**Background**

A builder of small linear axes supplies one large maker of assembly machines, and its contract is renegotiated every year. It needs its own compact AC servo motor, plain-shafted and without a brake. An existing external drive controls and stops the motor.

**Goals**

- 0.32 Nm continuously at 7,000 rpm (about 230 W), and 1.3 Nm peak, from a 325 V link with at most 5 A per phase.
- Smooth turning at creep speed.
- Absolute position within one turn, 18 bit, over a serial link at 5 V.
- One cable for power, earth and data. Its plug can be set by hand over at least 270 degrees and stays put against 2 Nm.
- Bearing life of 20,000 h at 7,000 rpm with 150 N across the shaft's end and 30 N along it.
- 20,000 motors a year.

**Constraints**

- Mounting: 40 mm square flange, pilot 30 h7 and 2.5 mm high, four M3 screws on a 45 mm circle, put in from the motor's side. The plate is aluminium, in air of up to 40 °C.
- Shaft end: 8 h6, ending 20 mm from the mounting face, with an M3 centre thread.
- Cable plug: M23 x 1 hybrid, with contact places as on the cable maker's drawing. Protective earth must connect before the phases.
- With the plug facing the shaft end: at most 150 mm long with the shaft, and 95 mm high. Motors stand side by side at 45 mm pitch.
- At most 0.85 kg, since the motor often travels on another axis.
- Coolant splash: IP67 for housing and plugged connector, IP40 at the shaft exit.
- Bearings of standard series, obtainable from several makers.
- The maker builds small motors. It has machining, winding, moulding and assembly, and suppliers for castings, forgings, extrusions, pressed and sintered parts, sheet metal, rubber, magnets, electronics, plating and heat treatment.

# The design

**Torque inside a 40 mm square**

0.32 Nm at 7,000 rpm is 0.32 × 733 = 235 W. A smaller, faster motor behind a 5:1 reducer would have to turn at 35,000 rpm, so I drive the shaft directly, with a permanent-magnet rotor and three phases.

The mounting screws set the stator's diameter. They come from the motor's side, so each flange corner needs an open way for an M3 head and its key. These ways come within about 19 mm of the axis. A 35 mm stator leaves 1.4 mm of housing wall there; 36 mm would leave 0.9 mm, too little for a casting that is also bored. I take 35.

The rotor is 20 mm across and the stator's bore 20.7, an air gap of 0.35 mm. Over 44.4 mm of magnet, peak torque asks for a shear of 1.3 / (2π × 0.0102² × 0.0444), or 45 kPa, and rated torque for 11 kPa. I estimate 0.32 Nm/A warm, about 1.05 A rated and 4.5 A at peak. A 30 mm magnet with the same winding would need 6.7 A, over the drive's 5. Cold, at 0.35 Nm/A, the back EMF is 0.35 / √3 × 733 = 148 V rms between phases, 209 V at the crest, which leaves the 325 V link room to push current.

Twelve slots and ten poles cog 60 times a turn; eight poles would cog 24 times, and harder. Each step is 6 degrees, so I split the magnets into two rows, 3 degrees apart, whose main cogging cancels. One rotor sheet serves both: its key tab stands half the skew off a pole, and the second core is turned over.

At 583 Hz iron loss matters, so the stator has 128 sheets of 0.35 mm M270-35A. Loose teeth would take more copper, but then twelve joints decide how round a bore with a 0.35 mm gap is. I stamp whole rings and accept a free lane of 0.83 mm between coils for the winding needle. The slot liner is 0.31 mm thick, the thinnest that our supplier creases off the reel, though 0.2 would insulate. That costs copper room too.

Each magnet pulls outward with 0.0013 × 733² × 0.0087 = 6 N, which the glue carries easily. A 0.15 mm stainless sleeve keeps any chip out of the gap, and a brass ring at each end gives metal to balance with.

**Two bearings and a thin encoder gap**

The bearings sit 74 mm apart. 150 N at the shaft's end gives 150 × 102.5 / 74 = 208 N at the front and 58 N at the rear. A 608 in front would last about 10,000 h. A 6000, at about 4.6 kN, gives (4,600 / 208)³ / 0.42 = 26,000 h, and its 26 mm outside still fits inside the 30 mm pilot.

The bought encoder, inductive and without bearings of its own, works across a 0.6 mm gap at the rear. Over 74 mm and 60 K, aluminium outgrows steel by about 0.05 mm. The rear 608 therefore locates the shaft, clamped by a screwed plate and held on the shaft by a circlip, and the front bearing slides against a wave washer of 40 N. With the full outward pull the rear bearing sees 70 N along the axis: 0.56 × 58 + 1.8 × 70 = 158 N, which a 608 of about 3.4 kN bears for some 23,000 h.

The C45 shaft is weakest at its 7.5 mm undercut: 150 × 18 / 41.4 = 65 MPa, turning, before any notch factor. A factor of 2.5 makes it 163 MPa, under the 250 or so that C45 bears in turning bending.

**Castings round the stator**

An extruded tube with two end shields would carry the screw ways along its whole length, just where the long closing screws must stand. I use A380 die castings instead, which suit 20,000 a year and let the ways end at 44 mm. The front housing holds stator and front bearing. The rear one holds rear bearing and encoder, and registers on a spigot. The crowned sides leave the die without added draft, and the cored rooms round the bearings have 1.5 degrees. Machining is kept to seats, joints, screw faces and holes.

The stator is bonded in with 0.08 mm of play, which takes up the stamping's scatter, and potted in filled epoxy round a mandrel that centres its bore on the bearing seat. The potting also carries heat outward. A ring-shaped board joins the twelve coils in star, soldered to 24 pins that the winder has wrapped. That replaces a harness of hand splices.

**A plug that turns**

A connector straight out of the back adds at least its 16 mm barrel: 134.8 + 16 = 150.8 mm, already too long. I put an angled head on a pad above the encoder. Its hollow stem turns in a foot with a 9 mm long bore; a tolerance ring holds the setting, a snap ring keeps the stem in, and a lug stops it after 310 degrees.

Foot, elbow and lid are nickel-plated zinc castings, which take fine detail and carry the cable's screen. The thread is on a turned brass barrel, pressed into the lid and cross-pinned because zinc creeps. The four power leads run close to the swivel's axis in an insulating sleeve, with slack in the lid, and the data cable passes beside them and back over the encoder. The phases end in a plug that goes through the bearing wall onto the board. Earth has its own screw, and a bronze spring bonds the head.

**Getting it together**

The rotor is built on the shaft, front bearing included, and stands on its output end. The front housing with its stator is lowered over it on a guide; the 21.4 mm step behind the bearing bore clears the 20 mm rotor. The rear housing follows, its connector already fitted. Then come the rear bearing, circlip, phase plug, clamping plate and earth, then the encoder, whose offset is measured and stored. Four M2.5 x 40 screws close cover and both housings.

The same screws open the motor for an encoder change. Until they are back, little more than the 40 N of preload holds the rear housing on. The potted stator can't be repaired.

**Against the brief**

- Rated and peak torque, current: to be tested; the estimates fit. Heat is the weak spot. Of about 40 W lost, the sides shed 0.018 m² × 10 × 60 K = 11 W, and less in a row, where two of them face warm neighbours, so the rest depends on the buyer's plate. I must ask for its size and work out the winding's temperature before release.
- Smooth turning: to be tested.
- Position: met by the encoder's 18 bit rating.
- Plug's swing: met on a motor that stands alone, 310 degrees between the stops; missed in a row at 45 mm pitch, where the head reaches 45.3 mm from its swivel and the next head begins at 31.8. Raising every second head clear of its neighbours would take about 30 mm, and the height limit leaves 95 − 85 = 10, so before release I must ask the buyer: is it enough if plugs in a row are set before mounting and never point at a neighbour? How the leads bear the twist is to be tested. Holding 2 Nm: to be tested; I expect 3 to 6, a wide spread.
- Bearing life: met by calculation, 23,000 h at the worse bearing. Standard bearings: met, 6000 and 608.
- Flange, shaft end and plug thread: met as drawn, with a 40 mm square, a pilot 30 h7 and 2.5 mm high, four 3.4 mm holes on a 45 mm circle, a shaft 8 h6 that ends at 20 mm with an M3 centre thread, and M23 x 1. Contact places: to be tested with the buyer's cable.
- Earth first: met. It leads the phases by 1.9 mm, or 1.7 with the contacts' float. It leads the four auxiliary contacts, which are spare, by 1.1, or 0.9 with the float. Pins 1 mm longer would follow earth by only 0.1, less than the float. How far the short ones enter the plug's sockets is to be tested with the buyer's cable before they are wired.
- Size: met, 134.8 mm long, 40.2 wide and 85 high.
- Mass: about 0.7 kg by estimate, to be weighed. The zinc head is a good part of it.
- IP67 and IP40: to be tested. Every housing and connector joint has a seal; the shaft exit has none.
- 20,000 a year: met in the choice of processes; tools not costed.

design.py (build123d, millimetres) builds the pieces and their assembly, and ends with product, the parts list, where each made piece names the folder of its shop programs. Its other words: bodies: what moves as one, the first standing still; joins: how the copies of a body hold; joints: a tree, each at 0 in the pose drawn; holds_by: the pair that keeps a setting, or hand, or load; flexible: thin and springy; stops: copies that meet at the end of a range; cables: drawn only; order: each copy with the way it comes from, and how far; show: about six seconds of the product at work; stands: false if it is held, hung or bolted down; mounted: what a wall, door or bench holds; part_of: the larger machine; in_place: wound, tied or threaded where it sits; carries: the load of its use; yearly: how many are made in a year; spec: the ratings, loads, sizes and flows of such a product; drives: what moves each axis; tolerances: datums, sizes and fits that matter, by piece. Part 1 of 3:

FILE: design.py
"""Compact AC servo motor, 40 mm flange, with an angled and rotatable M23 hybrid connector.

The shaft lies along X and the mounting face is X = 0. Heights count from the shaft's axis.
"""
import functools
import math

from build123d import *


# ---- Body and flange
BODY, CROWN_R, CORNER_R = 40, 62, 4  # across the crowned sides
AXIS_HEIGHT = 20.1
SEAM_X, COVER_X, SEAM_EDGE = 76, 108.8, 0.2
DRAFT, CORE_DRAFT = 1, 1.5
FLANGE, FLANGE_T, FLANGE_R, FLANGE_EDGE = 40, 5.7, 3.5, 0.3
BOLT_CIRCLE, BOLT_HOLE, BOLT_SINK = 45, 3.4, 4.3  # motor flange 40, for M3
PILOT_D, PILOT_H, PILOT_EDGE = 30, 2.5, 0.4  # h7
PILOT_UNDERCUT_D, PILOT_UNDERCUT_W = 29.7, 0.8
RELIEF_AT, RELIEF_R, RELIEF_END, RELIEF_DRAFT, RELIEF_EDGE = 12.75, 2.5, 44, 2, 0.4
TIE_AT, TIE_HOLE, TIE_LENGTH = 15.3, 2.8, 40  # M2.5 screws through cover and rear housing
LEAD_IN = 0.3
DRILL_POINT = 140
TAPS = {2.5: (0.45, 2.05), 3: (0.5, 2.5)}  # pitch and tap drill
TAP_PAST, DRILL_PAST = 3, 2  # pitches that the tap runs past the screw's tip, and the drill past the tap

# ---- Bearings, both C3
FRONT_BEARING = (10, 26, 8)  # 6000: bore, outside, width
FRONT_BEARING_X = 4.5
SEAT_OVER = 0.009  # with js5 the shaft's seats are m5: at its loosest the front ring holds over 500 N, against 40 N of preload
MOUTH_D, MOUTH_DEPTH = 26.8, 1.3
WAVE_OD, WAVE_ID, WAVE_T, WAVE_HIGH = 25.6, 21.4, 0.3, 1.4
WAVE_X = FRONT_BEARING_X + FRONT_BEARING[2]
BOSS_D, BOSS_END, BOSS_ROOT, BOSS_ROOM_D = 29.4, 15.5, 9.5, 33.3  # cored ring round the front bearing
BOSS_RIBS, BOSS_RIB_W, BOSS_RIB_SUNK = 5, 4, 0.3
REAR_BEARING = (8, 22, 7)  # 608
REAR_BEARING_X, NIP = 79, 0.15  # the bearing stands proud of its hub, so that the retainer clamps it
RETAINER_X = REAR_BEARING_X + REAR_BEARING[2]
HUB_END = RETAINER_X - NIP
HUB_FACE_D, HUB_STOCK, SPOT_D, SPOT_AT = 24.4, 0.3, 8, 13  # the hub is faced on the lathe and its bosses on the mill
RETAINER_T, RETAINER_BORE, RETAINER_D, RETAINER_EAR = 1, 19.6, 24, 3
RETAINER_AT, RETAINER_HOLE, RETAINER_ANGLES = 13.8, 2.8, (60, 180, 300)  # from the top
HORN_ARC = (33, RETAINER_ANGLES[0])  # the retainer's horn, over the phase plug
CIRCLIP_T, CIRCLIP_GROOVE, CIRCLIP_SLOT = 0.8, 7.6, 0.9  # DIN 471 8 x 0.8

# ---- Stator: 12 slots, 60 turns of 0.28 mm wire a tooth, 7.2 ohm a phase
# 0.35 Nm/A cold and 0.32 with the magnets at 110 C. Warm, 0.32 Nm at 7000 rpm takes 1.05 A and loses 40 W; 4.5 A gives 1.3 Nm.
SLOTS, SHEET, SHEETS, STACK_X = 12, 0.35, 128, 20
STACK = SHEET * SHEETS
SLOT_ANGLE = 360 / SLOTS
STATOR_D, STATOR_BORE, STATOR_PLAY = 35, 20.7, 0.08  # the play takes up the punched sheets' scatter, and is filled with epoxy
TOOTH_W, TOOTH_ROOT, TOOTH_NECK, SHOE_TIP, SLOT_MOUTH, SLOT_R = 2.4, 15.6, 11.3, 10.85, 1.3, 0.3
PEG_TEETH, PEG_AT, PEG_HOLE, PEG_D, PEG_L = (2, 5, 7, 10), 16.1, 1.2, 1, 1.8  # the insulators go on one way only
INSULATOR_D, INSULATOR_FLAT, INSULATOR_H, INSULATOR_T, INSULATOR_EDGE = 34, 16.7, 3, 1.5, 0.2
PRONG_TEETH, PRONG_W, PRONG_D, PRONG_H, PRONG_PLAY = (-1, 0, 1), 5, 32.9, 6.5, 0.15  # the stator's key
TERMINAL_RING_D, STANDOFF, STANDOFF_H = 34.8, (1.4, 2), 4.1
TERMINAL_AT, TERMINAL_D, TERMINAL_FROM, TERMINAL_L, TERMINAL_HOLE = 16.6, 0.6, 1.2, 4.5, 0.8
TERMINAL_BARB = 0.7  # swaged on the pin, it bites into the insulator
LINER_T = 0.31  # a stock gauge of slot laminate; 0.2 would insulate, but doesn't run as an endless section
LINER_R, LINER_OVER, LINER_PLAY = 0.25, 1.3, 0.03
COIL_FROM, COIL_TO, COIL_ENDS, COIL_GAP = 11.55, 15.2, (1.4, 2.1), 0.43  # twice the gap is the winding needle's lane
WIRE, WRAPS = 0.28, 3
BOARD_D, BOARD_BORE, BOARD_T = 35.2, 14, 1
BOARD_X = STACK_X + STACK + STANDOFF_H
BOARD_KEY_AT, BOARD_KEY_ANGLE, BOARD_KEY_D, BOARD_NOTCH = 16.6, 180, 1.2, 1.4
PHASE_AT, PHASE_ANGLES, PHASE_PIN_D, PHASE_PIN_L, PHASE_HOLE = 14.4, {"U": 0, "V": -15, "W": 15}, 1, 9, 1.2  # from the top
SENSOR_AT, SENSOR_ANGLE, SENSOR_X, SENSOR_D, SENSOR_L, SENSOR_HOLE = 14.3, -45, 67.6, 2, 5, 2.2  # its tip lies between two coil ends
POTTING_X, POTTING_STEP_X, POTTING_BORE, POTTING_COLLAR = 71.5, 67.8, 12.5, (1.6, 2)  # the collars stand round the phase pins
END_ROOM_D = 34.3

# ---- Rotor: 10 poles in two skewed rows
POLES, SKEW, CORE_SHEET, CORE_SHEETS = 10, 3, 0.5, 90
CORE_L = CORE_SHEET * CORE_SHEETS
CORE_X = STACK_X + (STACK - CORE_L) / 2
CORE_BORE, CORE_D, RIB_W, RIB_H, PRESS_FIT = 10, 15.4, 0.6, 0.4, 0.04
KEYWAY_W, KEYWAY_FLOOR, TAB_PLAY = 3, 4.2, 0.05
SLEEVE_D, SLEEVE_T = 20, 0.15
MAGNET_T, MAGNET_EDGE, MAGNET_PLAY, GLUE_LINE = 2, 1, 0.05, 0.05  # 0.1 is left between crown and sleeve, for tolerances and glue
MAGNET_L = 22.2  # a core is stacked to its height within half a sheet, and the shortest one still takes its row
RING_T, RING_FIT, BOND_GAP = 2, 0.025, 0.1

# ---- Shaft
SHAFT_D, SHAFT_OUT, SHAFT_STEP, SHAFT_EDGE = 8, 20, 2, 0.5  # h6
UNDERCUT_D, UNDERCUT_W = 7.5, 2
CENTRE_SINK, CENTRE_THREAD = 5.3, 9  # DIN 332 DS M3
COLLAR_D, WAIST_D, JOURNAL_END, TAIL_D, TAIL_END, TAIL_SINK, TAIL_THREAD = 13, 9.9, 88.5, 6, 97, 3.8, 9

# ---- Rear housing
SPIGOT_D, SPIGOT_L, SPIGOT_BORE, SPIGOT_PLAY, SPIGOT_ROOM_R = 36.6, 4, 32.9, 0.03, 0.6
HOUSING_RING, HOUSING_RING_X, HOUSING_GROOVE_W = (35, 1), 73.6, 1.4
WALL_X, WALL_T, HUB_D, HUB_LIP_D, LOBE_D, WIRE_ROOM_D = 77.5, 3, 26, 19.6, 6, 35  # bearing wall
PHASE_PLUG_W, PHASE_PLUG_ARC, PHASE_PLUG_X, PHASE_PLUG_PLAY = 3.6, (-15, 24), 71.8, 0.2
PHASE_WINDOW_ARC = (PHASE_PLUG_ARC[0], PHASE_PLUG_ARC[1] + 2.5)  # with room for the plug's gate
CRIMP_D, CRIMP_X, CRIMP_L, CRIMP_PLAY = 1.8, 74.5, 8, 0.1  # the plug's sockets
SENSOR_WINDOW_AT, SENSOR_WINDOW_W, SENSOR_WINDOW_ARC = 14.7, 2.6, (-41, -33)
POWER_WIRE, DATA_CABLE, SIGNAL_WIRE, SENSOR_WIRE = 1.5, 2, 0.5, 0.8
LEAD_SLEEVE_X, LEAD_SLEEVE_BORE, LEAD_SLEEVE_D, LEAD_SLEEVE_Z = 0.4, 3.8, 4.5, (-6, 10)  # round the four power leads in the swivel
EARTH_AT, EARTH_ANGLE, EARTH_X = 14.3, 135, 87.3  # its boss stands above the retainer
SPOTS = [*((angle, HUB_END) for angle in (HORN_ARC[0], *RETAINER_ANGLES)), (EARTH_ANGLE, EARTH_X)]
ENCODER_X, ENCODER_L, ENCODER_D, ENCODER_SEAT_D = 93, 13, 36.9, 37
ENCODER_SCREW_AT, ENCODER_LUG_T, ENCODER_HUB_T = 15.2, 3, 3
PLUG, PLUG_AT, SENSOR_PLUG, SENSOR_PLUG_AT, SOCKET_H = (3.5, 7, 6), (7.7, 0), (2, 3, 4), (6, -6.8), 1.5
INNER_SCREW_L = 8  # M2.5
FOOT_SCREW_L, LID_SCREW_L, SCALE_SCREW_L = 10, 12, 10  # M3
SWIVEL_X, PAD, PAD_R, PAD_TOP, PAD_BLEND = 93.5, 27.5, 3, 25.6, 0.6
RIDGE_W, RIDGE_TOP, RIDGE_DRAFT = 19.2, 25.3, 7
CHANNEL_W, CHANNEL_TOP, CHANNEL_R = 13, 23, 2  # wire way over the encoder

# ---- End cover
COVER_T, COVER_RIM, COVER_SEAT, COVER_DRAFT, COVER_NOTCH_R = 6, 4.4, 2, 2, 3.4
COVER_ARM, COVER_ARM_R, COVER_NOSE_TOP, COVER_NOSE_FOOT = 21, 5, 23.8, 19
COVER_ROOM_D, COVER_ROOM = 30, 3.4
COVER_PILOT_L, COVER_PILOT_PLAY = 1.2, 0.1  # enters the encoder's seat
SEAL_T, SEAL_DEPTH, COVER_SEAL_W = 1, 0.8, 0.85
COVER_GROOVE = (-COVER_PILOT_PLAY / 2, 1.05)  # its two walls, off the housing's opening
COVER_SEAL_AT = sum(COVER_GROOVE) / 2

# ---- Connector; the swivel's heights count from the top of the foot
FOOT, FOOT_R, FOOT_H, FOOT_SEAT, FOOT_EDGE = 26, 2.75, 7.4, 4.4, 2.4
FOOT_SCREW_AT, SCREW_HOLE, SCREW_SEAT_D = 10.25, 3.3, 6.1
LUG_ANGLE, LUG_W, LUG_FROM, LUG_TO, LUG_H = 243, 3, 11.7, 15.2, 1.9  # the swivel's stop: a square block beside a screw, whose whole face stands clear of the foot's side
SWING = 310
FOOT_PILOT_D, FOOT_PILOT_L, FOOT_PILOT_FLAT, FOOT_PILOT_PLAY = 19.6, 2.6, 9, 0.1  # its flat lets the foot on one way only
FOOT_MOUTH_D, FOOT_MOUTH_L = 17.4, 1  # the cone closes the snap ring as the stem goes in
STEM_D, STEM_PLAY, STEM_L, STEM_BORE, STEM_EDGE, NECK_GAP = 16, 0.08, 12.2, 11, 0.5, 0.15
GRIP_RING_Z, GRIP_RING_W, GRIP_RING_T, GRIP_FLOOR, GRIP_WAVES = -4.45, 5, 0.2, 14.5, 15  # a tolerance ring holds the setting with 3 to 6 Nm
SWIVEL_RING, SWIVEL_RING_Z, SWIVEL_GROOVE_W = (14, 1.2), -8.4, 1.6
SNAP_D, SNAP_BAND, SNAP_T, SNAP_GAP, SNAP_FLOOR, GROOVE_PLAY = 17, 1.2, 1, 4, 13.4, 0.1
FOOT_RING, FOOT_GROOVE_W = (21, 1), 1.4
NECK_D, NECK_H, NOSE_R = 23, 2, 12.9
ELBOW_W, ELBOW_BOTTOM, ELBOW_EDGE, ELBOW_DRAFT = 26.4, 2.2, 2.5, 0.6
JOINT_FOOT, JOINT_KNEE, JOINT_TOP = (-4.85, NECK_H), (-4.2, 14), (2.3, 23.6)  # the seam between elbow and lid leans 3 degrees
POCKET_W, POCKET_X, POCKET_FLOOR, POCKET_ROOF, POCKET_BOSS_R, PASSAGE_X = 18.4, -1.5, 5.8, 29.4, 4.4, -2.4
LID_GROOVE, LID_GROOVE_DEPTH, LID_SEAL_W, LID_SEAL_T = (0.7, 2.1), 1.15, 0.9, 1.45  # the groove's two walls, off the pocket
LID_PIN_X, LID_PIN_D, LID_PIN_L, LID_PIN_PLAY = 11.4, 2, 1.5, 0.2  # holds the lid back against its seal
LID_FACE, LID_BACK, LID_TOP, LID_EDGE, BARREL_Z = -24.2, 0.6, 31.9, 2, 17.6
LID_SCREW_X, LID_SCREW_Y, LID_SEAT = 4.1, 9.9, 28.9
LID_ROWS = [  # top, its corner radius, bottom, its corner radius, at even steps from the face to the back
    (30.8, 13.1, 4.4, 13.1), (30.9, 10.4, 3.4, 8.6), (31.05, 6.8, 2.6, 4.8), (31.2, 4.3, 2.3, 3.1),
    (31.4, 2.9, 2.2, 2.6), (31.55, 2.3, 2.2, 2.5), (31.7, 2.05, 2.2, 2.5), (31.8, LID_EDGE, 2.2, 2.5),
    (31.87, LID_EDGE, 2.2, 2.5), (LID_TOP, LID_EDGE, 2.2, 2.5), (LID_TOP, LID_EDGE, 2.2, 2.5),
]
CHIN_FROM, CHIN_TO, CHIN_WALL = -16, -6.8, 2.8
ARROW_TIP, ARROW_END, ARROW_W, ARROW_R, ARROW_Z = -26, -5, 9.4, 0.9, (31.45, 31.72)
VENT_FROM, VENT_TO, VENT_ANGLES, VENT_DEPTH = 9.6, 11.4, (6, 36), 3.5  # the two pockets in the roof
BARREL_OUT, BARREL_D, BARREL_BORE = 16, 21.2, 19.7
THREAD_D, THREAD_PITCH, THREAD_FROM, THREAD_TO, THREAD_DEPTH, THREAD_ROOT = 23, 1, 4.4, 10.9, 0.6, 0.2  # M23 x 1
BEAD_D, BEAD_FROM, BEAD_TO, BARREL_RING = 23, 13.1, 14.45, (21.2, 1.8)  # the ring is squeezed between bead and lid
SHANK_D, SHANK_L, KEY_W, KEY_L, KEY_PLAY = 22, 7, 2, 1.5, 0.2  # the shank is knurled
CROSS_PIN, CROSS_PIN_AT, CROSS_PIN_PLAY, CROSS_PIN_SEAT = (2, 4), 2.4, 0.1, (3, 4.1)  # from below, through lid and shank
BARREL_L = BARREL_OUT + SHANK_L
INSERT_D, INSERT_COLLAR_D, INSERT_COLLAR_T, INSERT_DRAFT, LID_BORE = 19.5, 20.8, 1.5, 0.6, 18.8
TONGUE_OUT, TONGUE_TOP, TONGUE_EDGE, TONGUE_GAP_R, INSERT_FACE, INSERT_WALL, INSERT_ROOM_D = 5.1, 1.9, 0.3, 3.35, 8, 3, 16.5
TONGUE_MOUTH_R, TONGUE_STEP = 3.6, -0.3  # the tongue's valley is wider outside the barrel
SOCKET_D, POWER_AT = 4.3, 6.45
POWER_ANGLES = (105.5, 155, 205, 254.5)  # from the top
AUX_AT, AUX_ANGLES = 7.3, (-65, -43, 43, 65)
SIGNAL_CENTRE, SIGNAL_AT, SIGNALS = 5.2, 1.7, 6
CONTACTS = {  # pin, its tip behind the mouth (earth meets first), and the end of its body
    "Earth": (1.6, 0.1, 24.3), "Power": (1.6, 2, 18.3), "Auxiliary": (1, 1.2, 24.3), "Signal": (0.6, 1.5, 17),
}
TAILED = ("Earth", "Auxiliary")  # these reach through the retainer
CONTACT_SHANK, CONTACT_HOLE, CONTACT_BODY = 0.2, 0.3, 0.7  # over the pin
CONTACT_FLOAT, CONTACT_END, GATE_ROOM_D = 0.2, 28.5, 5
CHAMBER_BLOCK_W, CHAMBER_PLAY, TUBE_D = 5.2, 0.2, 3.3  # the retainer's tubes nest in the power chambers: over 7 mm of creepage
DATA_D, DATA_T, DATA_FROM, DATA_FINGER_L, DATA_SLOT_W = 5.8, 0.2, 3.3, 4.2, 1.2  # the screen round the six fine pins
DATA_NECK_D, DATA_KEY, DATA_KEY_FROM, DATA_PLAY, DATA_INSULATOR_L = 2.6, (0.5, 1.2), 9.5, 0.1, 8
EARTH_SPRING_T, EARTH_SPRING_W, EARTH_SPRING_R, EARTH_SPRING_ASIDE, EARTH_SPRING_EYE = 0.6, 1.8, 1.2, 0.65, 4
EARTH_SPRING_REACH, EARTH_SPRING_LEGS = 9.6, ((5, 80), (1.8, 120))  # leg and lead-in, as length and angle; each leg presses with 7 N
CRUSH_AT, CRUSH_W, CRUSH_H = 9.7, 0.6, 0.2
INSERT_END = BARREL_L + INSERT_COLLAR_T
SCREEN_T, SCREEN_ARC, SCREEN_LAND, SCREEN_EAR = 0.4, 157, 0.6, 2.7
SHROUD_BORE, SHROUD_FROM = 16.5, 0.6
AUX_ROOM_R, DATA_ROOM_R = 1.4, 3.15  # room for the plug's sockets


def polar(radius, angle):
    return radius * math.cos(math.radians(angle)), radius * math.sin(math.radians(angle))


def slope(angle):
    return math.tan(math.radians(angle))


def square(half):
    return [(a * half, b * half) for a in (-1, 1) for b in (-1, 1)]


def from_top(radius, angle):
    """Y and Z of a point that lies an angle from the top, toward -Y."""
    return polar(radius, 90 + angle)


def across(x):
    return Plane.YZ.offset(x)


def outline(points, plane=Plane.XY):
    with BuildSketch(plane) as sketch:
        with BuildLine():
            Polyline(*points, close=True)
        make_face()
    return sketch.sketch.faces()[0]


def half_section(steps, axis="X"):
    """Half the section of a round shape, from (place along the axis, diameter)."""
    if axis == "X":
        return outline([(at, d / 2) for at, d in steps])
    return outline([(d / 2, at) for at, d in steps], Plane.XZ)


def sector(inner, outer, start, end, plane=Plane.XY):
    middle = (start + end) / 2
    with BuildSketch(plane) as sketch:
        with BuildLine():
            ThreePointArc(polar(outer, start), polar(outer, middle), polar(outer, end))
            Line(polar(outer, end), polar(inner, end))
            ThreePointArc(polar(inner, end), polar(inner, middle), polar(inner, start))
            Line(polar(inner, start), polar(outer, start))
        make_face()
    return sketch.sketch


def curved_slot(radius, width, arc, plane=Plane.XY, zero=0):
    with BuildSketch(plane) as slot:
        SlotArc(Edge.make_circle(radius, start_angle=zero + arc[0], end_angle=zero + arc[1]), width)
    return slot.sketch


def tap_depth(d, entry):
    """How deep the tap goes for a screw that enters so far: its lead cuts no full thread."""
    return entry + TAP_PAST * TAPS[d][0]


def drill_depth(d, thread):
    """Depth of the tap drill's full diameter."""
    return thread + DRILL_PAST * TAPS[d][0]


TIE_THREAD = tap_depth(2.5, TIE_LENGTH - (COVER_X + COVER_SEAT - SEAM_X))
ENCODER_THREAD = tap_depth(2.5, INNER_SCREW_L - ENCODER_LUG_T)
PAD_THREAD = tap_depth(3, FOOT_SCREW_L - FOOT_SEAT)
LID_THREAD = tap_depth(3, LID_SCREW_L - (LID_SEAT - JOINT_TOP[1]))


def tapped_hole(d, thread):
    """A blind tapped hole, from Z = 0 down."""
    drill, depth = TAPS[d][1], drill_depth(d, thread)
    point = depth + drill / 2 / slope(DRILL_POINT / 2)
    with BuildPart() as hole:
        revolve(half_section([(0, 0), (0, d), (-thread, d), (-thread, drill), (-depth, drill), (-point, 0)], "Z"), Axis.Z)
    return hole.part


# ---------------------------------------------------------------- Housings

def body_section(x, ridge=False):
    """Four crowned sides with blended corners; behind the pad, with the wire ridge on top."""
    centre = CROWN_R - BODY / 2
    corner = (math.sqrt(2 * CROWN_R**2 - centre**2) - centre) / 2
    corners = [(corner, -corner), (corner, corner), (-corner, corner), (-corner, -corner)]
    with BuildSketch(across(x)) as section:
        with BuildLine():
            for start, end in zip(corners, corners[1:] + corners[:1]):
                RadiusArc(start, end, -CROWN_R)
        make_face()
        fillet(section.vertices(), CORNER_R)
        if ridge:
            root = RIDGE_W / 2 + RIDGE_TOP * slope(RIDGE_DRAFT)
            Polygon((root, 0), (RIDGE_W / 2, RIDGE_TOP), (-RIDGE_W / 2, RIDGE_TOP), (-root, 0), align=None)
            fillet([v for v in section.vertices() if v.Y > 0 and abs(v.X) < root - 1], 0.5)
    return section.sketch


def relief():
    """The way for a mounting screw and its key along one upper corner."""
    lean = BODY / 4 * slope(RELIEF_DRAFT)
    far = RELIEF_AT + BODY / 4
    with BuildPart() as way:
        with BuildSketch(across(0)) as section:
            Polygon((RELIEF_AT, RELIEF_AT), (far, RELIEF_AT - lean), (far, far), (RELIEF_AT - lean, far), align=None)
            fillet(section.vertices().sort_by_distance((0, 0, 0))[0], RELIEF_R)
        extrude(amount=RELIEF_END + 1)
        split(bisect_by=Plane((RELIEF_END, 0, RELIEF_AT + 3), z_dir=(-1, 0, slope(RELIEF_DRAFT))))
        fillet(way.faces().sort_by(Axis.X)[-1].edges().sort_by_distance((RELIEF_END, 0, 0))[:3], RELIEF_EDGE)
    return way.part


@functools.cache
def front_housing_skin():
    with BuildPart() as flange:
        with BuildSketch(across(0)):
            RectangleRounded(FLANGE, FLANGE, FLANGE_R)
        extrude(amount=FLANGE_T + 1, taper=-DRAFT)
        for side in (-1, 1):  # its back leans away from the die's parting
            split(bisect_by=Plane((FLANGE_T, 0, 0), z_dir=(-1, 0, side * slope(DRAFT))))
        chamfer(flange.faces().sort_by(Axis.X)[0].edges(), FLANGE_EDGE)
    way = relief()
    with BuildPart() as skin:
        extrude(body_section(FLANGE_T / 2), amount=SEAM_X - FLANGE_T / 2)
        chamfer(skin.faces().sort_by(Axis.X)[-1].edges(), SEAM_EDGE)
        for ways in (way, way.mirror(Plane.XY)):
            add([ways, ways.mirror(Plane.XZ)], mode=Mode.SUBTRACT)
        add(flange.part)
    return skin.part


def boss_room():
    """The cored ring round the front bearing's boss. Only the widest pocket between its ribs takes the stator's key."""
    lean, middle = 2 * (BOSS_END - BOSS_ROOT) * slope(CORE_DRAFT), (BOSS_D + BOSS_ROOM_D) / 4
    first = max(PRONG_TEETH) * SLOT_ANGLE + math.degrees(((PRONG_W + BOSS_RIB_W) / 2 + PRONG_PLAY) / middle)
    with BuildPart() as room:
        revolve(half_section([(BOSS_END, BOSS_D), (BOSS_ROOT, BOSS_D + lean), (BOSS_ROOT, BOSS_ROOM_D - lean), (BOSS_END, BOSS_ROOM_D)]), Axis.X)
        fillet(room.faces().sort_by(Axis.X)[0].edges(), 0.7)
        with BuildSketch(across(BOSS_END - BOSS_RIB_SUNK)):
            with PolarLocations(middle, BOSS_RIBS, 90 + first, 360 - 2 * first, endpoint=True):
                Rectangle(BOSS_ROOM_D - BOSS_D, BOSS_RIB_W)
        extrude(amount=BOSS_END - BOSS_ROOT, dir=(-1, 0, 0), taper=-CORE_DRAFT, mode=Mode.SUBTRACT)
    return room.part


PILOT_STEPS = [
    (-PILOT_H, PILOT_D - 2 * PILOT_EDGE), (PILOT_EDGE - PILOT_H, PILOT_D), (-PILOT_UNDERCUT_W, PILOT_D), (-PILOT_UNDERCUT_W / 2, PILOT_UNDERCUT_D), (0, PILOT_UNDERCUT_D),
]
FRONT_BORE_STEPS = [
    (-PILOT_H, MOUTH_D), (MOUTH_DEPTH - PILOT_H, FRONT_BEARING[1]), (WAVE_X + WAVE_HIGH, FRONT_BEARING[1]), (WAVE_X + WAVE_HIGH, WAVE_ID), (BOSS_END, WAVE_ID),
]
STACK_END = STACK_X + STACK
SEAT_D, SEAT_CONE, SEAT_UNDERCUT = STATOR_D + STATOR_PLAY, 4 * SHEET, 4 * SHEET
SEAT_END = STACK_END - SEAT_CONE / 2  # the cone begins over the stack, which leaves room for the terminal insulator's gate
END_ROOM_STEPS = [(STACK_X, END_ROOM_D), (STACK_X - INSULATOR_H, END_ROOM_D), (BOSS_END, BOSS_ROOM_D)]
STATOR_SEAT_STEPS = [  # register, stator seat with an undercut at its shoulder, room for the coil ends
    (SEAM_X, SPIGOT_D + 2 * LEAD_IN), (SEAM_X - 0.8, SPIGOT_D), (SEAT_END + SEAT_CONE, SPIGOT_D), (SEAT_END, SEAT_D),
    (STACK_X + SEAT_UNDERCUT, SEAT_D), (STACK_X + 0.6, STATOR_D + 0.4), (STACK_X, STATOR_D + 0.4), *END_ROOM_STEPS,
]


def make_front_housing():
    with BuildPart() as housing:
        add(front_housing_skin())
        revolve(half_section([(-PILOT_H, 0), *PILOT_STEPS, (0, 0)]), Axis.X)
        revolve(half_section([(-PILOT_H, 0), *FRONT_BORE_STEPS, *reversed(STATOR_SEAT_STEPS), (SEAM_X, 0)]), Axis.X, mode=Mode.SUBTRACT)
        add(boss_room(), mode=Mode.SUBTRACT)
        with Locations(Plane((0, 0, 0), x_dir=(0, 1, 0), z_dir=(-1, 0, 0))):
            with PolarLocations(BOLT_CIRCLE / 2, 4, 45):
                CounterSinkHole(BOLT_HOLE / 2, BOLT_SINK / 2, FLANGE_T + 1, counter_sink_angle=90)
        with Locations(across(SEAM_X)):
            with Locations(*square(TIE_AT)):
                add(tapped_hole(2.5, TIE_THREAD), mode=Mode.SUBTRACT)
    return housing.part


@functools.cache
def rear_housing_skin():
    ridge_from = SWIVEL_X + PAD / 4
    with BuildPart() as skin:
        extrude(body_section(SEAM_X), amount=COVER_X - SEAM_X)
        chamfer(skin.faces().sort_by(Axis.X)[0].edges(), SEAM_EDGE)
        with BuildSketch(Plane.XY.offset(PAD_TOP)):
            with Locations((SWIVEL_X, 0)):
                RectangleRounded(PAD, PAD, PAD_R)
        extrude(amount=PAD_TOP / 2, dir=(0, 0, -1), taper=-DRAFT)
        fillet(skin.edges(Select.NEW), PAD_BLEND)
        chamfer(skin.faces().sort_by(Axis.Z)[-1].edges(), LEAD_IN)
        extrude(body_section(ridge_from, ridge=True), amount=COVER_X - ridge_from)
    return skin.part


def wire_room(stock=0.0):
    """What the rear core leaves free: wire room, wire way and windows, round the hub and its bosses. Stock lies on the encoder's shoulder."""
    floor, shoulder, through = WALL_X + WALL_T, ENCODER_X + stock, across(WALL_X - SPIGOT_ROOM_R)
    lean = 2 * (ENCODER_X - floor) * slope(CORE_DRAFT)
    with BuildPart() as room:
        revolve(half_section([(floor, 0), (floor, WIRE_ROOM_D - lean), (shoulder, WIRE_ROOM_D), (shoulder, 0)]), Axis.X)
        fillet(room.faces().sort_by(Axis.X)[0].edges(), 1)
        with BuildSketch(across(HUB_END + HUB_STOCK)):
            Circle(HUB_D / 2)
            with PolarLocations(RETAINER_AT + 2, len(RETAINER_ANGLES), 90 + RETAINER_ANGLES[0]):
                SlotCenterToCenter(12, LOBE_D)
        extrude(amount=HUB_END - floor + 1, dir=(-1, 0, 0), taper=-CORE_DRAFT, mode=Mode.SUBTRACT)
        with BuildSketch(across(EARTH_X + HUB_STOCK)):
            with PolarLocations(EARTH_AT + 2, 1, 90 + EARTH_ANGLE):
                SlotCenterToCenter(4, LOBE_D)
        extrude(amount=EARTH_X - floor + 1, dir=(-1, 0, 0), taper=-CORE_DRAFT, mode=Mode.SUBTRACT)
        with BuildSketch(across(shoulder)):
            with Locations(*[(side * (ENCODER_SCREW_AT + 2), 0) for side in (-1, 1)]):
                SlotCenterToCenter(4, LOBE_D - 1)
        extrude(amount=shoulder - floor + 1, dir=(-1, 0, 0), taper=-CORE_DRAFT, mode=Mode.SUBTRACT)
        extrude(curved_slot(PHASE_AT, PHASE_PLUG_W + PHASE_PLUG_PLAY, PHASE_WINDOW_ARC, through, 90), amount=EARTH_X - WALL_X, taper=-DRAFT)
        extrude(curved_slot(SENSOR_WINDOW_AT, SENSOR_WINDOW_W, SENSOR_WINDOW_ARC, through, 90), amount=WALL_T + 2, taper=-DRAFT)
        with BuildSketch(across(COVER_X + stock)):
            with Locations((0, CHANNEL_TOP / 2)):
                RectangleRounded(CHANNEL_W, CHANNEL_TOP, CHANNEL_R)
        extrude(amount=COVER_X - ENCODER_X, dir=(-1, 0, 0), taper=DRAFT)
    return room.part


def spigot_room():
    front = SEAM_X - SPIGOT_L - 1
    with BuildPart() as room:
        revolve(half_section([(front, 0), (front, SPIGOT_BORE + 2 * (WALL_X - front) * slope(CORE_DRAFT)), (WALL_X, SPIGOT_BORE), (WALL_X, 0)]), Axis.X)
        fillet(room.faces().sort_by(Axis.X)[-1].edges(), SPIGOT_ROOM_R)
    return room.part


def foot_pilot_plan(grow=0.0, plane=Plane.XY):
    with BuildSketch(plane) as plan:
        Circle(FOOT_PILOT_D / 2 + grow)
        split(bisect_by=Plane.YZ.offset(-FOOT_PILOT_FLAT - grow))
    return plan.sketch


def pad_room():
    """The pad's cored bore, which takes the foot's pilot."""
    with BuildPart() as room:
        mouth = foot_pilot_plan(FOOT_PILOT_PLAY + slope(DRAFT), Plane((SWIVEL_X, 0, PAD_TOP + 1)))
        extrude(mouth, amount=PAD_TOP + 1 - BODY / 3, dir=(0, 0, -1), taper=DRAFT)
    return room.part


SPIGOT_STEPS = [(SEAM_X - SPIGOT_L, SPIGOT_D - SPIGOT_PLAY - 2 * LEAD_IN), (SEAM_X - SPIGOT_L + LEAD_IN, SPIGOT_D - SPIGOT_PLAY), (SEAM_X, SPIGOT_D - SPIGOT_PLAY)]
ENCODER_SEAT_STEPS = [(COVER_X, ENCODER_SEAT_D + LEAD_IN), (COVER_X - LEAD_IN, ENCODER_SEAT_D), (ENCODER_X, ENCODER_SEAT_D)]
HUB_FACE_STEPS = [(EARTH_X + 1, HUB_FACE_D), (HUB_END, HUB_FACE_D)]
REAR_BORE_STEPS = [
    (HUB_END, REAR_BEARING[1] + 2 * LEAD_IN), (HUB_END - LEAD_IN, REAR_BEARING[1]), (REAR_BEARING_X, REAR_BEARING[1]), (REAR_BEARING_X, HUB_LIP_D), (WALL_X, HUB_LIP_D),
]


def ring_groove(at, width, floor_d, axis="X"):
    return half_section([(at - width / 2, floor_d), (at + width / 2, floor_d), (at + width / 2, floor_d + 4), (at - width / 2, floor_d + 4)], axis)


def make_rear_housing():
    with BuildPart() as housing:
        add(rear_housing_skin())
        revolve(half_section([(SEAM_X - SPIGOT_L, 0), *SPIGOT_STEPS, (SEAM_X, 0)]), Axis.X)
        revolve(ring_groove(HOUSING_RING_X, HOUSING_GROOVE_W, HOUSING_RING[0]), Axis.X, mode=Mode.SUBTRACT)
        add([spigot_room(), wire_room(), pad_room()], mode=Mode.SUBTRACT)
        revolve(half_section([(EARTH_X + 1, 0), *HUB_FACE_STEPS, *REAR_BORE_STEPS, (WALL_X, 0)]), Axis.X, mode=Mode.SUBTRACT)
        revolve(half_section([(COVER_X, 0), *ENCODER_SEAT_STEPS, (ENCODER_X, 0)]), Axis.X, mode=Mode.SUBTRACT)
        for angle, x in SPOTS:
            with BuildSketch(across(x)):
                with PolarLocations(SPOT_AT / 2, 1, 90 + angle):
                    SlotCenterToCenter(SPOT_AT, SPOT_D)
            extrude(amount=1, mode=Mode.SUBTRACT)
        extrude(curved_slot(SPOT_AT, SPOT_D, HORN_ARC, across(HUB_END), 90), amount=1, mode=Mode.SUBTRACT)
        with Locations(across(COVER_X)):
            with Locations(*square(TIE_AT)):
                Hole(TIE_HOLE / 2, COVER_X - SEAM_X)
        with Locations(across(EARTH_X)):
            with Locations(*[from_top(RETAINER_AT, angle) for angle in RETAINER_ANGLES], from_top(EARTH_AT, EARTH_ANGLE)):
                Hole(2.5 / 2, EARTH_X - WALL_X)
        with Locations(across(ENCODER_X)):
            with Locations((-ENCODER_SCREW_AT, 0), (ENCODER_SCREW_AT, 0)):
                add(tapped_hole(2.5, ENCODER_THREAD), mode=Mode.SUBTRACT)
        with Locations((SWIVEL_X, 0, PAD_TOP)):
            with Locations(*square(FOOT_SCREW_AT)):
                add(tapped_hole(3, PAD_THREAD), mode=Mode.SUBTRACT)
    return housing.part


PHASE_PLUG_L = RETAINER_X - PHASE_PLUG_X
PHASE_PLACES = [polar(PHASE_AT, angle) for angle in PHASE_ANGLES.values()]


def make_phase_plug():
    """Goes through its window onto the board's three pins; the bearing retainer's horn keeps it there."""
    depth = CRIMP_X + CRIMP_L - PHASE_PLUG_X
    with BuildPart() as plug:
        waist = curved_slot(PHASE_AT, PHASE_PLUG_W, PHASE_PLUG_ARC, Plane.XY.offset(PHASE_PLUG_L / 2))
        for way in (-1, 1):
            extrude(waist, amount=PHASE_PLUG_L / 2, dir=(0, 0, way), taper=INSERT_DRAFT)
        with BuildSketch(Plane.XY.offset(depth)):
            with Locations(*PHASE_PLACES):
                Circle((CRIMP_D + CRIMP_PLAY / 2) / 2)
        extrude(amount=depth, dir=(0, 0, -1), taper=-INSERT_DRAFT, mode=Mode.SUBTRACT)
        with Locations(*PHASE_PLACES):
            Hole((POWER_WIRE + CRIMP_PLAY) / 2)
    return plug.part


def make_phase_socket():
    barb, depth = CRIMP_D + 1.5 * CRIMP_PLAY, CRIMP_L / 2
    with BuildPart() as socket:
        revolve(half_section([(0, PHASE_PIN_D + 0.4), (0, CRIMP_D), (depth, CRIMP_D), (depth, barb), (depth + 1, barb), (depth + 1.5, CRIMP_D), (CRIMP_L, CRIMP_D),
                              (CRIMP_L, 0), (depth, 0), (depth, PHASE_PIN_D), (0.4, PHASE_PIN_D)], "Z"), Axis.Z)
    return socket.part


def rear_opening(grow, plane=Plane.YZ):
    """The rear housing's mouth, encoder seat and wire way, grown by so much."""
    top = CHANNEL_TOP + grow
    with BuildSketch(plane) as mouth:
        Circle(ENCODER_SEAT_D / 2 + grow)
        Rectangle(CHANNEL_W + 2 * grow, top, align=(Align.CENTER, Align.MIN))
        fillet(mouth.vertices().group_by(Axis.Y)[-1], CHANNEL_R + grow)
        fillet([v for v in mouth.vertices() if CHANNEL_TOP / 2 < v.Y < ENCODER_SEAT_D / 2 + grow], CHANNEL_R - grow)
    return mouth.sketch


@functools.cache
def end_cover_casting():
    arm = COVER_ARM / 2
    with BuildPart() as cover:
        extrude(body_section(0, ridge=True), amount=COVER_T, taper=COVER_DRAFT)
        extrude(outline([(0, RIDGE_TOP + 0.05), (COVER_RIM, COVER_NOSE_TOP), (COVER_T, COVER_NOSE_FOOT + 1.2), (COVER_T, BODY), (0, BODY)], Plane.XZ),
                amount=BODY, both=True, mode=Mode.SUBTRACT)
        with BuildSketch(across(COVER_RIM)):  # the corners lie lower than the cross between them
            with Locations(*square(arm + BODY / 4 + 0.4)):
                RectangleRounded(BODY / 2, BODY / 2, COVER_ARM_R)
        extrude(amount=COVER_T, taper=-10, mode=Mode.SUBTRACT)
        with BuildSketch(across(COVER_SEAT)):
            with PolarLocations(TIE_AT * math.sqrt(2) + 2, 4, 45):
                SlotCenterToCenter(4, 2 * COVER_NOTCH_R)
        extrude(amount=COVER_T, taper=-COVER_DRAFT, mode=Mode.SUBTRACT)
    return cover.part


def cover_room():
    with BuildPart() as room:
        with BuildSketch(across(-COVER_PILOT_L)):
            Circle(COVER_ROOM_D / 2)
            with Locations((0, CHANNEL_TOP / 2 - 1)):
                RectangleRounded(CHANNEL_W - 4, CHANNEL_TOP - 2, CHANNEL_R)
        extrude(amount=COVER_PILOT_L + COVER_ROOM, taper=2 * COVER_DRAFT)
    return room.part


COVER_PILOT_D = ENCODER_SEAT_D - COVER_PILOT_PLAY
COVER_PILOT_STEPS = [(-COVER_PILOT_L, COVER_PILOT_D - 2 * LEAD_IN), (LEAD_IN - COVER_PILOT_L, COVER_PILOT_D), (0, COVER_PILOT_D)]


def make_end_cover():
    with BuildPart() as cover:
        add(end_cover_casting())
        extrude(rear_opening(COVER_GROOVE[1]) - rear_opening(COVER_GROOVE[0]), amount=SEAL_DEPTH, mode=Mode.SUBTRACT)
        revolve(half_section([(-COVER_PILOT_L, 0), *COVER_PILOT_STEPS, (0, 0)]), Axis.X)
        add(cover_room(), mode=Mode.SUBTRACT)
        with Locations(across(COVER_SEAT)):
            with Locations(*square(TIE_AT)):
                Hole(TIE_HOLE / 2, COVER_SEAT)
    return cover.part


def make_cover_seal():
    with BuildPart() as seal:
        extrude(rear_opening(COVER_SEAL_AT + COVER_SEAL_W / 2) - rear_opening(COVER_SEAL_AT - COVER_SEAL_W / 2), amount=SEAL_T)
        fillet([edge for face in seal.faces().filter_by(Axis.X) for edge in face.edges()], 0.45 * COVER_SEAL_W)
    return seal.part


# ---------------------------------------------------------------- Connector

@functools.cache
def foot_casting():
    with BuildPart() as foot:
        with BuildSketch(Plane.XY.offset(FOOT_SEAT)) as plan:
            RectangleRounded(FOOT, FOOT, FOOT_R)
        extrude(amount=FOOT_H - FOOT_SEAT, taper=DRAFT)
        extrude(plan.sketch, amount=FOOT_SEAT, dir=(0, 0, -1), taper=DRAFT)
        fillet(foot.faces().sort_by(Axis.Z)[-1].edges(), FOOT_EDGE)
        chamfer(foot.faces().sort_by(Axis.Z)[0].edges(), LEAD_IN)
        with BuildSketch(Plane.XY.offset(FOOT_SEAT)):  # the screws' pockets open square to the sides
            with Locations(*square(FOOT_SCREW_AT + SCREW_SEAT_D / 2)):
                RectangleRounded(2 * SCREW_SEAT_D, 2 * SCREW_SEAT_D, SCREW_SEAT_D / 2)
        extrude(amount=FOOT_H, taper=-CORE_DRAFT, mode=Mode.SUBTRACT)
        with BuildSketch(Plane.XY.offset(FOOT_SEAT)):
            with PolarLocations((LUG_FROM + LUG_TO) / 2, 1, LUG_ANGLE):
                Rectangle(LUG_TO - LUG_FROM, LUG_W)
        extrude(amount=FOOT_H + LUG_H - FOOT_SEAT, taper=DRAFT)
        groove = FOOT_RING[0] - 0.2
        with BuildSketch():
            Circle(groove / 2 + FOOT_GROOVE_W)
            Circle(groove / 2, mode=Mode.SUBTRACT)
        extrude(amount=SEAL_DEPTH, mode=Mode.SUBTRACT)
        extrude(foot_pilot_plan(), amount=FOOT_PILOT_L, dir=(0, 0, -1), taper=DRAFT)
        chamfer(foot.faces().sort_by(Axis.Z)[0].edges(), LEAD_IN)
    return foot.part


FOOT_BORE_STEPS = [(FOOT_H, FOOT_MOUTH_D), (FOOT_H - FOOT_MOUTH_L, STEM_D), (-FOOT_PILOT_L, STEM_D)]


def make_connector_foot():
    with BuildPart() as foot:
        add(foot_casting())
        revolve(half_section([(FOOT_H, 0), *FOOT_BORE_STEPS, (-FOOT_PILOT_L, 0)], "Z"), Axis.Z, mode=Mode.SUBTRACT)
        with Locations((0, 0, FOOT_H)):
            with Locations(*square(FOOT_SCREW_AT)):
                Hole(SCREW_HOLE / 2, FOOT_H)
    return foot.part


def behind_joint(shift=0.0):
    """All that lies behind and under the seam between elbow and lid, moved so far back and down."""
    far = 2 * ELBOW_W
    lean = Vector(*JOINT_KNEE) - Vector(*JOINT_FOOT)
    with BuildPart() as room:
        with BuildSketch(Plane.XZ.shift_origin((shift, 0, -shift))):
            with BuildLine():
                TangentArc(JOINT_KNEE, JOINT_TOP, tangent=lean)
                Polyline(JOINT_TOP, (far, JOINT_TOP[1]), (far, -far), (-far, -far), (-far, JOINT_FOOT[1]), JOINT_FOOT, JOINT_KNEE)
            make_face()
        extrude(amount=far, both=True)
    return room.part


def pocket_plan(z, front, grow=0.0):
    """The wire pocket in elbow and lid, which keeps clear of the two screws."""
    with BuildSketch(Plane.XY.offset(z)) as plan:
        with BuildLine():
            half = POCKET_W / 2 + grow
            ThreePointArc((POCKET_X, -half), (POCKET_X + half, 0), (POCKET_X, half))
            Polyline((POCKET_X, half), (front, half), (front, -half), (POCKET_X, -half))
        make_face()
        with Locations((LID_SCREW_X, -LID_SCREW_Y), (LID_SCREW_X, LID_SCREW_Y)):
            Circle(POCKET_BOSS_R - grow, mode=Mode.SUBTRACT)
        corners = [v for v in plan.vertices() if v.X > POCKET_X + 0.1 and abs(v.Y) > 1]
        fillet(corners, 1 + grow)
    return plan.sketch


def elbow_pocket():
    """The elbow's share of the wire pocket, with its draft."""
    top, front = JOINT_TOP[1] + 1, -ELBOW_W / 2
    with BuildPart() as pocket:
        loft([pocket_plan(top, front), pocket_plan(POCKET_FLOOR, front, (POCKET_FLOOR - top) * slope(DRAFT))])
    return pocket.part


def round_pocket(inner, outer, depth):
    """A band round the pocket, between two distances from it, from so deep under the seam outward."""
    with BuildPart() as band:
        extrude(pocket_plan(POCKET_FLOOR - outer, -ELBOW_W / 2, outer), amount=ELBOW_W)
        extrude(pocket_plan(POCKET_FLOOR - inner, -ELBOW_W, inner), amount=ELBOW_W, mode=Mode.SUBTRACT)
        add(behind_joint(depth), mode=Mode.SUBTRACT)
    return band.part


def lid_pin(play=0.0):
    root, height, lead = LID_PIN_D + play, LID_PIN_L + play, 0.45
    top = root - 2 * (height - lead) * slope(2 * DRAFT)
    with BuildPart() as pin:
        revolve(half_section([(0, 0), (0, root), (height - lead, top), (height, top - 2 * lead), (height, 0)], "Z"), Axis.Z)
    return Pos(LID_PIN_X, 0, JOINT_TOP[1]) * pin.part


def nose_half_angle():
    """The stop nose fills what the swing and the lug leave of a turn."""
    return (360 - SWING) / 2 - math.degrees(math.atan2(LUG_W / 2 - 0.05, LUG_FROM))


@functools.cache
def elbow_casting():
    half, top, front = ELBOW_W / 2, JOINT_TOP[1], -ELBOW_W / 2
    nose = LUG_ANGLE - 180
    with BuildPart() as elbow:
        with BuildSketch(Plane.XY.offset(top)):
            with BuildLine():
                ThreePointArc((0, -half), (half, 0), (0, half))
                Polyline((0, half), (front, half), (front, -half), (0, -half))
            make_face()
        extrude(amount=top - ELBOW_BOTTOM, dir=(0, 0, -1), taper=ELBOW_DRAFT)
        fillet(elbow.faces().sort_by(Axis.Z)[0].edges().sort_by(Axis.X)[1:], ELBOW_EDGE)
        with BuildSketch(Plane.XY.offset(NECK_GAP)):
            Circle(NECK_D / 2)
        extrude(amount=POCKET_FLOOR - NECK_GAP, taper=-DRAFT)
        extrude(sector(NECK_D / 2 - 1, NOSE_R, nose - nose_half_angle(), nose + nose_half_angle(), Plane.XY.offset(NECK_GAP)), amount=POCKET_FLOOR, taper=-DRAFT)
        add(behind_joint(), mode=Mode.INTERSECT)
        add([elbow_pocket(), round_pocket(*LID_GROOVE, LID_GROOVE_DEPTH)], mode=Mode.SUBTRACT)
        add(lid_pin())
    return elbow.part


def stem_room():
    """The cored wire way through the swivel."""
    with BuildPart() as room:
        with BuildSketch(Plane.XY.offset(-STEM_L - 1)):
            Circle(STEM_BORE / 2 + 0.1)
        extrude(amount=STEM_L + 1.8, taper=DRAFT)
        with BuildSketch(Plane.XY.offset(POCKET_FLOOR)) as passage:
            Circle(STEM_BORE / 2 - 0.2)
            split(bisect_by=Plane.YZ.offset(PASSAGE_X))
            fillet([v for v in passage.vertices() if v.X < 0], 1.5)
        extrude(amount=POCKET_FLOOR, dir=(0, 0, -1), taper=CORE_DRAFT)
    return room.part


SNAP_Z = -FOOT_H - FOOT_PILOT_L - (SNAP_T + GROOVE_PLAY) / 2
STEM_STEPS = [(-STEM_L, STEM_D - STEM_PLAY - 2 * STEM_EDGE), (STEM_EDGE - STEM_L, STEM_D - STEM_PLAY), (NECK_GAP, STEM_D - STEM_PLAY)]
STEM_GROOVES = [
    (SNAP_Z, SNAP_T + GROOVE_PLAY, SNAP_FLOOR), (SWIVEL_RING_Z, SWIVEL_GROOVE_W, SWIVEL_RING[0]), (GRIP_RING_Z, GRIP_RING_W + GROOVE_PLAY, GRIP_FLOOR),
]


def make_connector_elbow():
    with BuildPart() as elbow:
        add(elbow_casting())
        revolve(half_section([(-STEM_L, 0), *STEM_STEPS, (NECK_GAP, 0)], "Z"), Axis.Z)
        for groove in STEM_GROOVES:
            revolve(ring_groove(*groove, "Z"), Axis.Z, mode=Mode.SUBTRACT)
        add(stem_room(), mode=Mode.SUBTRACT)
        with Locations(*[(LID_SCREW_X, side * LID_SCREW_Y, JOINT_TOP[1]) for side in (-1, 1)]):
            add(tapped_hole(3, LID_THREAD), mode=Mode.SUBTRACT)
    return elbow.part


def make_lid_seal():
    middle = sum(LID_GROOVE) / 2
    with BuildPart() as seal:
        add(round_pocket(middle - LID_SEAL_W / 2, middle + LID_SEAL_W / 2, LID_GROOVE_DEPTH))
        add(behind_joint(LID_GROOVE_DEPTH - LID_SEAL_T), mode=Mode.INTERSECT)
    return seal.part


def lid_section(x, top, top_r, bottom, bottom_r):
    with BuildSketch(across(x)) as section:
        with Locations((0, (top + bottom) / 2)):
            Rectangle(ELBOW_W, top - bottom)
        fillet(section.vertices().group_by(Axis.Y)[-1], top_r)
        fillet(section.vertices().group_by(Axis.Y)[0], bottom_r)
    return section.sketch


def chin_room():
    """The lid is cored from below, to an even wall round its bore."""
    with BuildPart() as room:
        with BuildSketch(Plane.XY.offset(NECK_H)):
            with Locations(((CHIN_FROM + CHIN_TO) / 2, 0)):
                RectangleRounded(CHIN_TO - CHIN_FROM, POCKET_W, 1.5)
        extrude(amount=BARREL_Z / 2, taper=2 * DRAFT)
        with Locations(Plane((0, 0, BARREL_Z), z_dir=(1, 0, 0))):
            Cylinder(LID_BORE / 2 + CHIN_WALL, 2 * ELBOW_W, mode=Mode.SUBTRACT)
    return room.part

@functools.cache
def lid_casting():
    step = (LID_BACK - LID_FACE) / (len(LID_ROWS) - 1)
    sections = [lid_section(LID_FACE + k * step, *row) for k, row in enumerate(LID_ROWS)]
    with BuildPart() as lid:
        loft(sections)
        revolve(sections[-1].face().split(Plane.XZ), Axis((LID_BACK, 0, 0), (0, 0, 1)), 180)
        with BuildPart():  # the raised arrow that points to the plug
            with BuildSketch(Plane.XY.offset(POCKET_ROOF)) as arrow:
                Polygon((ARROW_TIP, 0), (ARROW_END, -ARROW_W / 2), (ARROW_END, ARROW_W / 2), align=None)
                fillet(arrow.vertices().sort_by(Axis.X)[0], ARROW_R)
            extrude(amount=LID_TOP - POCKET_ROOF)
            split(bisect_by=Plane((ARROW_TIP, 0, ARROW_Z[0]), z_dir=(ARROW_Z[1] - ARROW_Z[0], 0, ARROW_TIP - ARROW_END)))
        add(behind_joint(), mode=Mode.SUBTRACT)
        lean = (POCKET_ROOF - JOINT_KNEE[1]) * slope(DRAFT)
        loft([pocket_plan(JOINT_KNEE[1], JOINT_KNEE[0] + 0.3), pocket_plan(POCKET_ROOF, JOINT_KNEE[0] + 0.3 + lean, -lean)], mode=Mode.SUBTRACT)
        add([chin_room(), lid_pin(LID_PIN_PLAY)], mode=Mode.SUBTRACT)
        with BuildSketch(Plane.XY.offset(LID_SEAT)):
            for side in (-1, 1):
                with Locations(Location((LID_SCREW_X, side * LID_SCREW_Y), side * 70)):
                    with Locations((2, 0)):
                        SlotCenterToCenter(4, SCREW_SEAT_D)
        extrude(amount=LID_TOP - LID_SEAT + 1, taper=-2 * CORE_DRAFT, mode=Mode.SUBTRACT)
        with BuildSketch(Plane((LID_FACE + CROSS_PIN_AT, 0, CROSS_PIN_SEAT[1]))):  # a flat for the cross pin's drill
            Circle(CROSS_PIN_SEAT[0] / 2)
        extrude(amount=NECK_H, dir=(0, 0, -1), taper=-2 * CORE_DRAFT, mode=Mode.SUBTRACT)
        roof, floor = Plane((LID_BACK, 0, LID_TOP + 0.1)), Plane((LID_BACK, 0, LID_TOP - VENT_DEPTH))
        for start, end in (VENT_ANGLES, (-VENT_ANGLES[1], -VENT_ANGLES[0])):
            loft([sector(VENT_FROM, VENT_TO, start, end, roof), sector(VENT_FROM + 0.15, VENT_TO - 0.15, start + 1, end - 1, floor)], mode=Mode.SUBTRACT)
    return lid.part


def lid_bore(steps):
    with BuildPart() as bore:
        revolve(outline([(x, BARREL_Z + d / 2) for x, d in steps], Plane.XZ), Axis((0, 0, BARREL_Z), (1, 0, 0)))
    return bore.part


LID_STEP = LID_FACE + SHANK_L
LID_SHOULDER = LID_STEP + 2 * INSERT_COLLAR_T + CRUSH_H
LID_CORE = [(LID_SHOULDER, LID_BORE), (JOINT_KNEE[0] + 1.5, LID_BORE - 0.6), (JOINT_KNEE[0] + 1.5, 0)]


def make_elbow_lid():
    room = INSERT_COLLAR_D + 0.2
    with BuildPart() as lid:
        add(lid_casting())
        add(lid_bore([(LID_FACE, 0), (LID_FACE, SHANK_D + 2 * LEAD_IN), (LID_FACE + LEAD_IN, SHANK_D), (LID_STEP, SHANK_D),
                      (LID_STEP, room), (LID_SHOULDER, room), *LID_CORE]), mode=Mode.SUBTRACT)
        with Locations(*[(LID_SCREW_X, side * LID_SCREW_Y, LID_SEAT) for side in (-1, 1)]):
            Hole(SCREW_HOLE / 2, LID_SEAT - JOINT_TOP[1])
        with Locations((LID_FACE + CROSS_PIN_AT, 0, BARREL_Z)):
            Cylinder(CROSS_PIN[0] / 2, BARREL_Z, align=(Align.CENTER, Align.CENTER, Align.MAX), mode=Mode.SUBTRACT)
    return lid.part


def barrel_steps():
    """The barrel's outside from its mouth, as (place, diameter)."""
    shank, flank = SHANK_D + PRESS_FIT, (THREAD_D - BARREL_D) / 2
    return [
        (0, BARREL_D - 0.5), (0.25, BARREL_D), (THREAD_FROM, BARREL_D), (THREAD_FROM + flank * 0.6, THREAD_D),
        (THREAD_TO - flank * 0.6, THREAD_D), (THREAD_TO, BARREL_D), (BEAD_FROM - 0.4, BARREL_D), (BEAD_FROM, BEAD_D), (BEAD_TO, BEAD_D),
        (BEAD_TO, BARREL_RING[0]), (BARREL_OUT, BARREL_RING[0]), (BARREL_OUT, shank), (BARREL_L - LEAD_IN, shank), (BARREL_L, shank - 2 * LEAD_IN),
    ]


def make_threaded_barrel():
    root, crest = THREAD_D / 2 - THREAD_DEPTH, THREAD_D / 2 + 0.05
    mouth = THREAD_ROOT / 2 + (crest - root) * slope(30)
    with BuildPart() as turn:
        section = outline([(root, -THREAD_ROOT / 2), (crest, -mouth), (crest, mouth), (root, THREAD_ROOT / 2)], Plane.XZ)
        sweep(section, Edge.make_helix(THREAD_PITCH, THREAD_PITCH, root), is_frenet=True)
    with BuildPart() as barrel:
        revolve(half_section([(0, BARREL_BORE), *barrel_steps(), (BARREL_L, BARREL_BORE)], "Z"), Axis.Z)
        for lead in range(math.floor(THREAD_FROM) - 1, math.ceil(THREAD_TO)):
            with Locations((0, 0, lead * THREAD_PITCH)):
                add(turn.part, mode=Mode.SUBTRACT)
        with Locations(*[(0, side * (BARREL_D / 2 + 1.05), BEAD_FROM - 0.4) for side in (-1, 1)]):  # a flat on each side of the thread
            Box(THREAD_D, 2, BEAD_FROM, align=(Align.CENTER, Align.CENTER, Align.MAX), mode=Mode.SUBTRACT)
        with Locations((-SHANK_D / 2, 0, BARREL_L)):  # keyway for the insert
            Box(SHANK_D / 2, KEY_W + KEY_PLAY, 2 * (KEY_L + KEY_PLAY), mode=Mode.SUBTRACT)
        with Locations(Plane((-SHANK_D / 2, 0, BARREL_OUT + CROSS_PIN_AT), z_dir=(-1, 0, 0))):
            Cylinder((CROSS_PIN[0] + CROSS_PIN_PLAY) / 2, CROSS_PIN[1], mode=Mode.SUBTRACT)
    return barrel.part


CONTACT_PLACES = {
    "Earth": [(0, 0)],
    "Power": [polar(POWER_AT, angle) for angle in POWER_ANGLES],
    "Auxiliary": [polar(AUX_AT, angle) for angle in AUX_ANGLES],
    "Signal": [(SIGNAL_CENTRE + x, y) for x, y in (polar(SIGNAL_AT, 30 + k * 360 / SIGNALS) for k in range(SIGNALS))],
}


def data_plan(z, play=0.0):
    """The data screen's outside with its key."""
    with BuildSketch(Plane((SIGNAL_CENTRE, 0, z))) as plan:
        Circle((DATA_D + play) / 2)
        Rectangle(DATA_KEY[1] + play, (DATA_D + play) / 2 + DATA_KEY[0], align=(Align.CENTER, Align.MIN))
    return plan.sketch
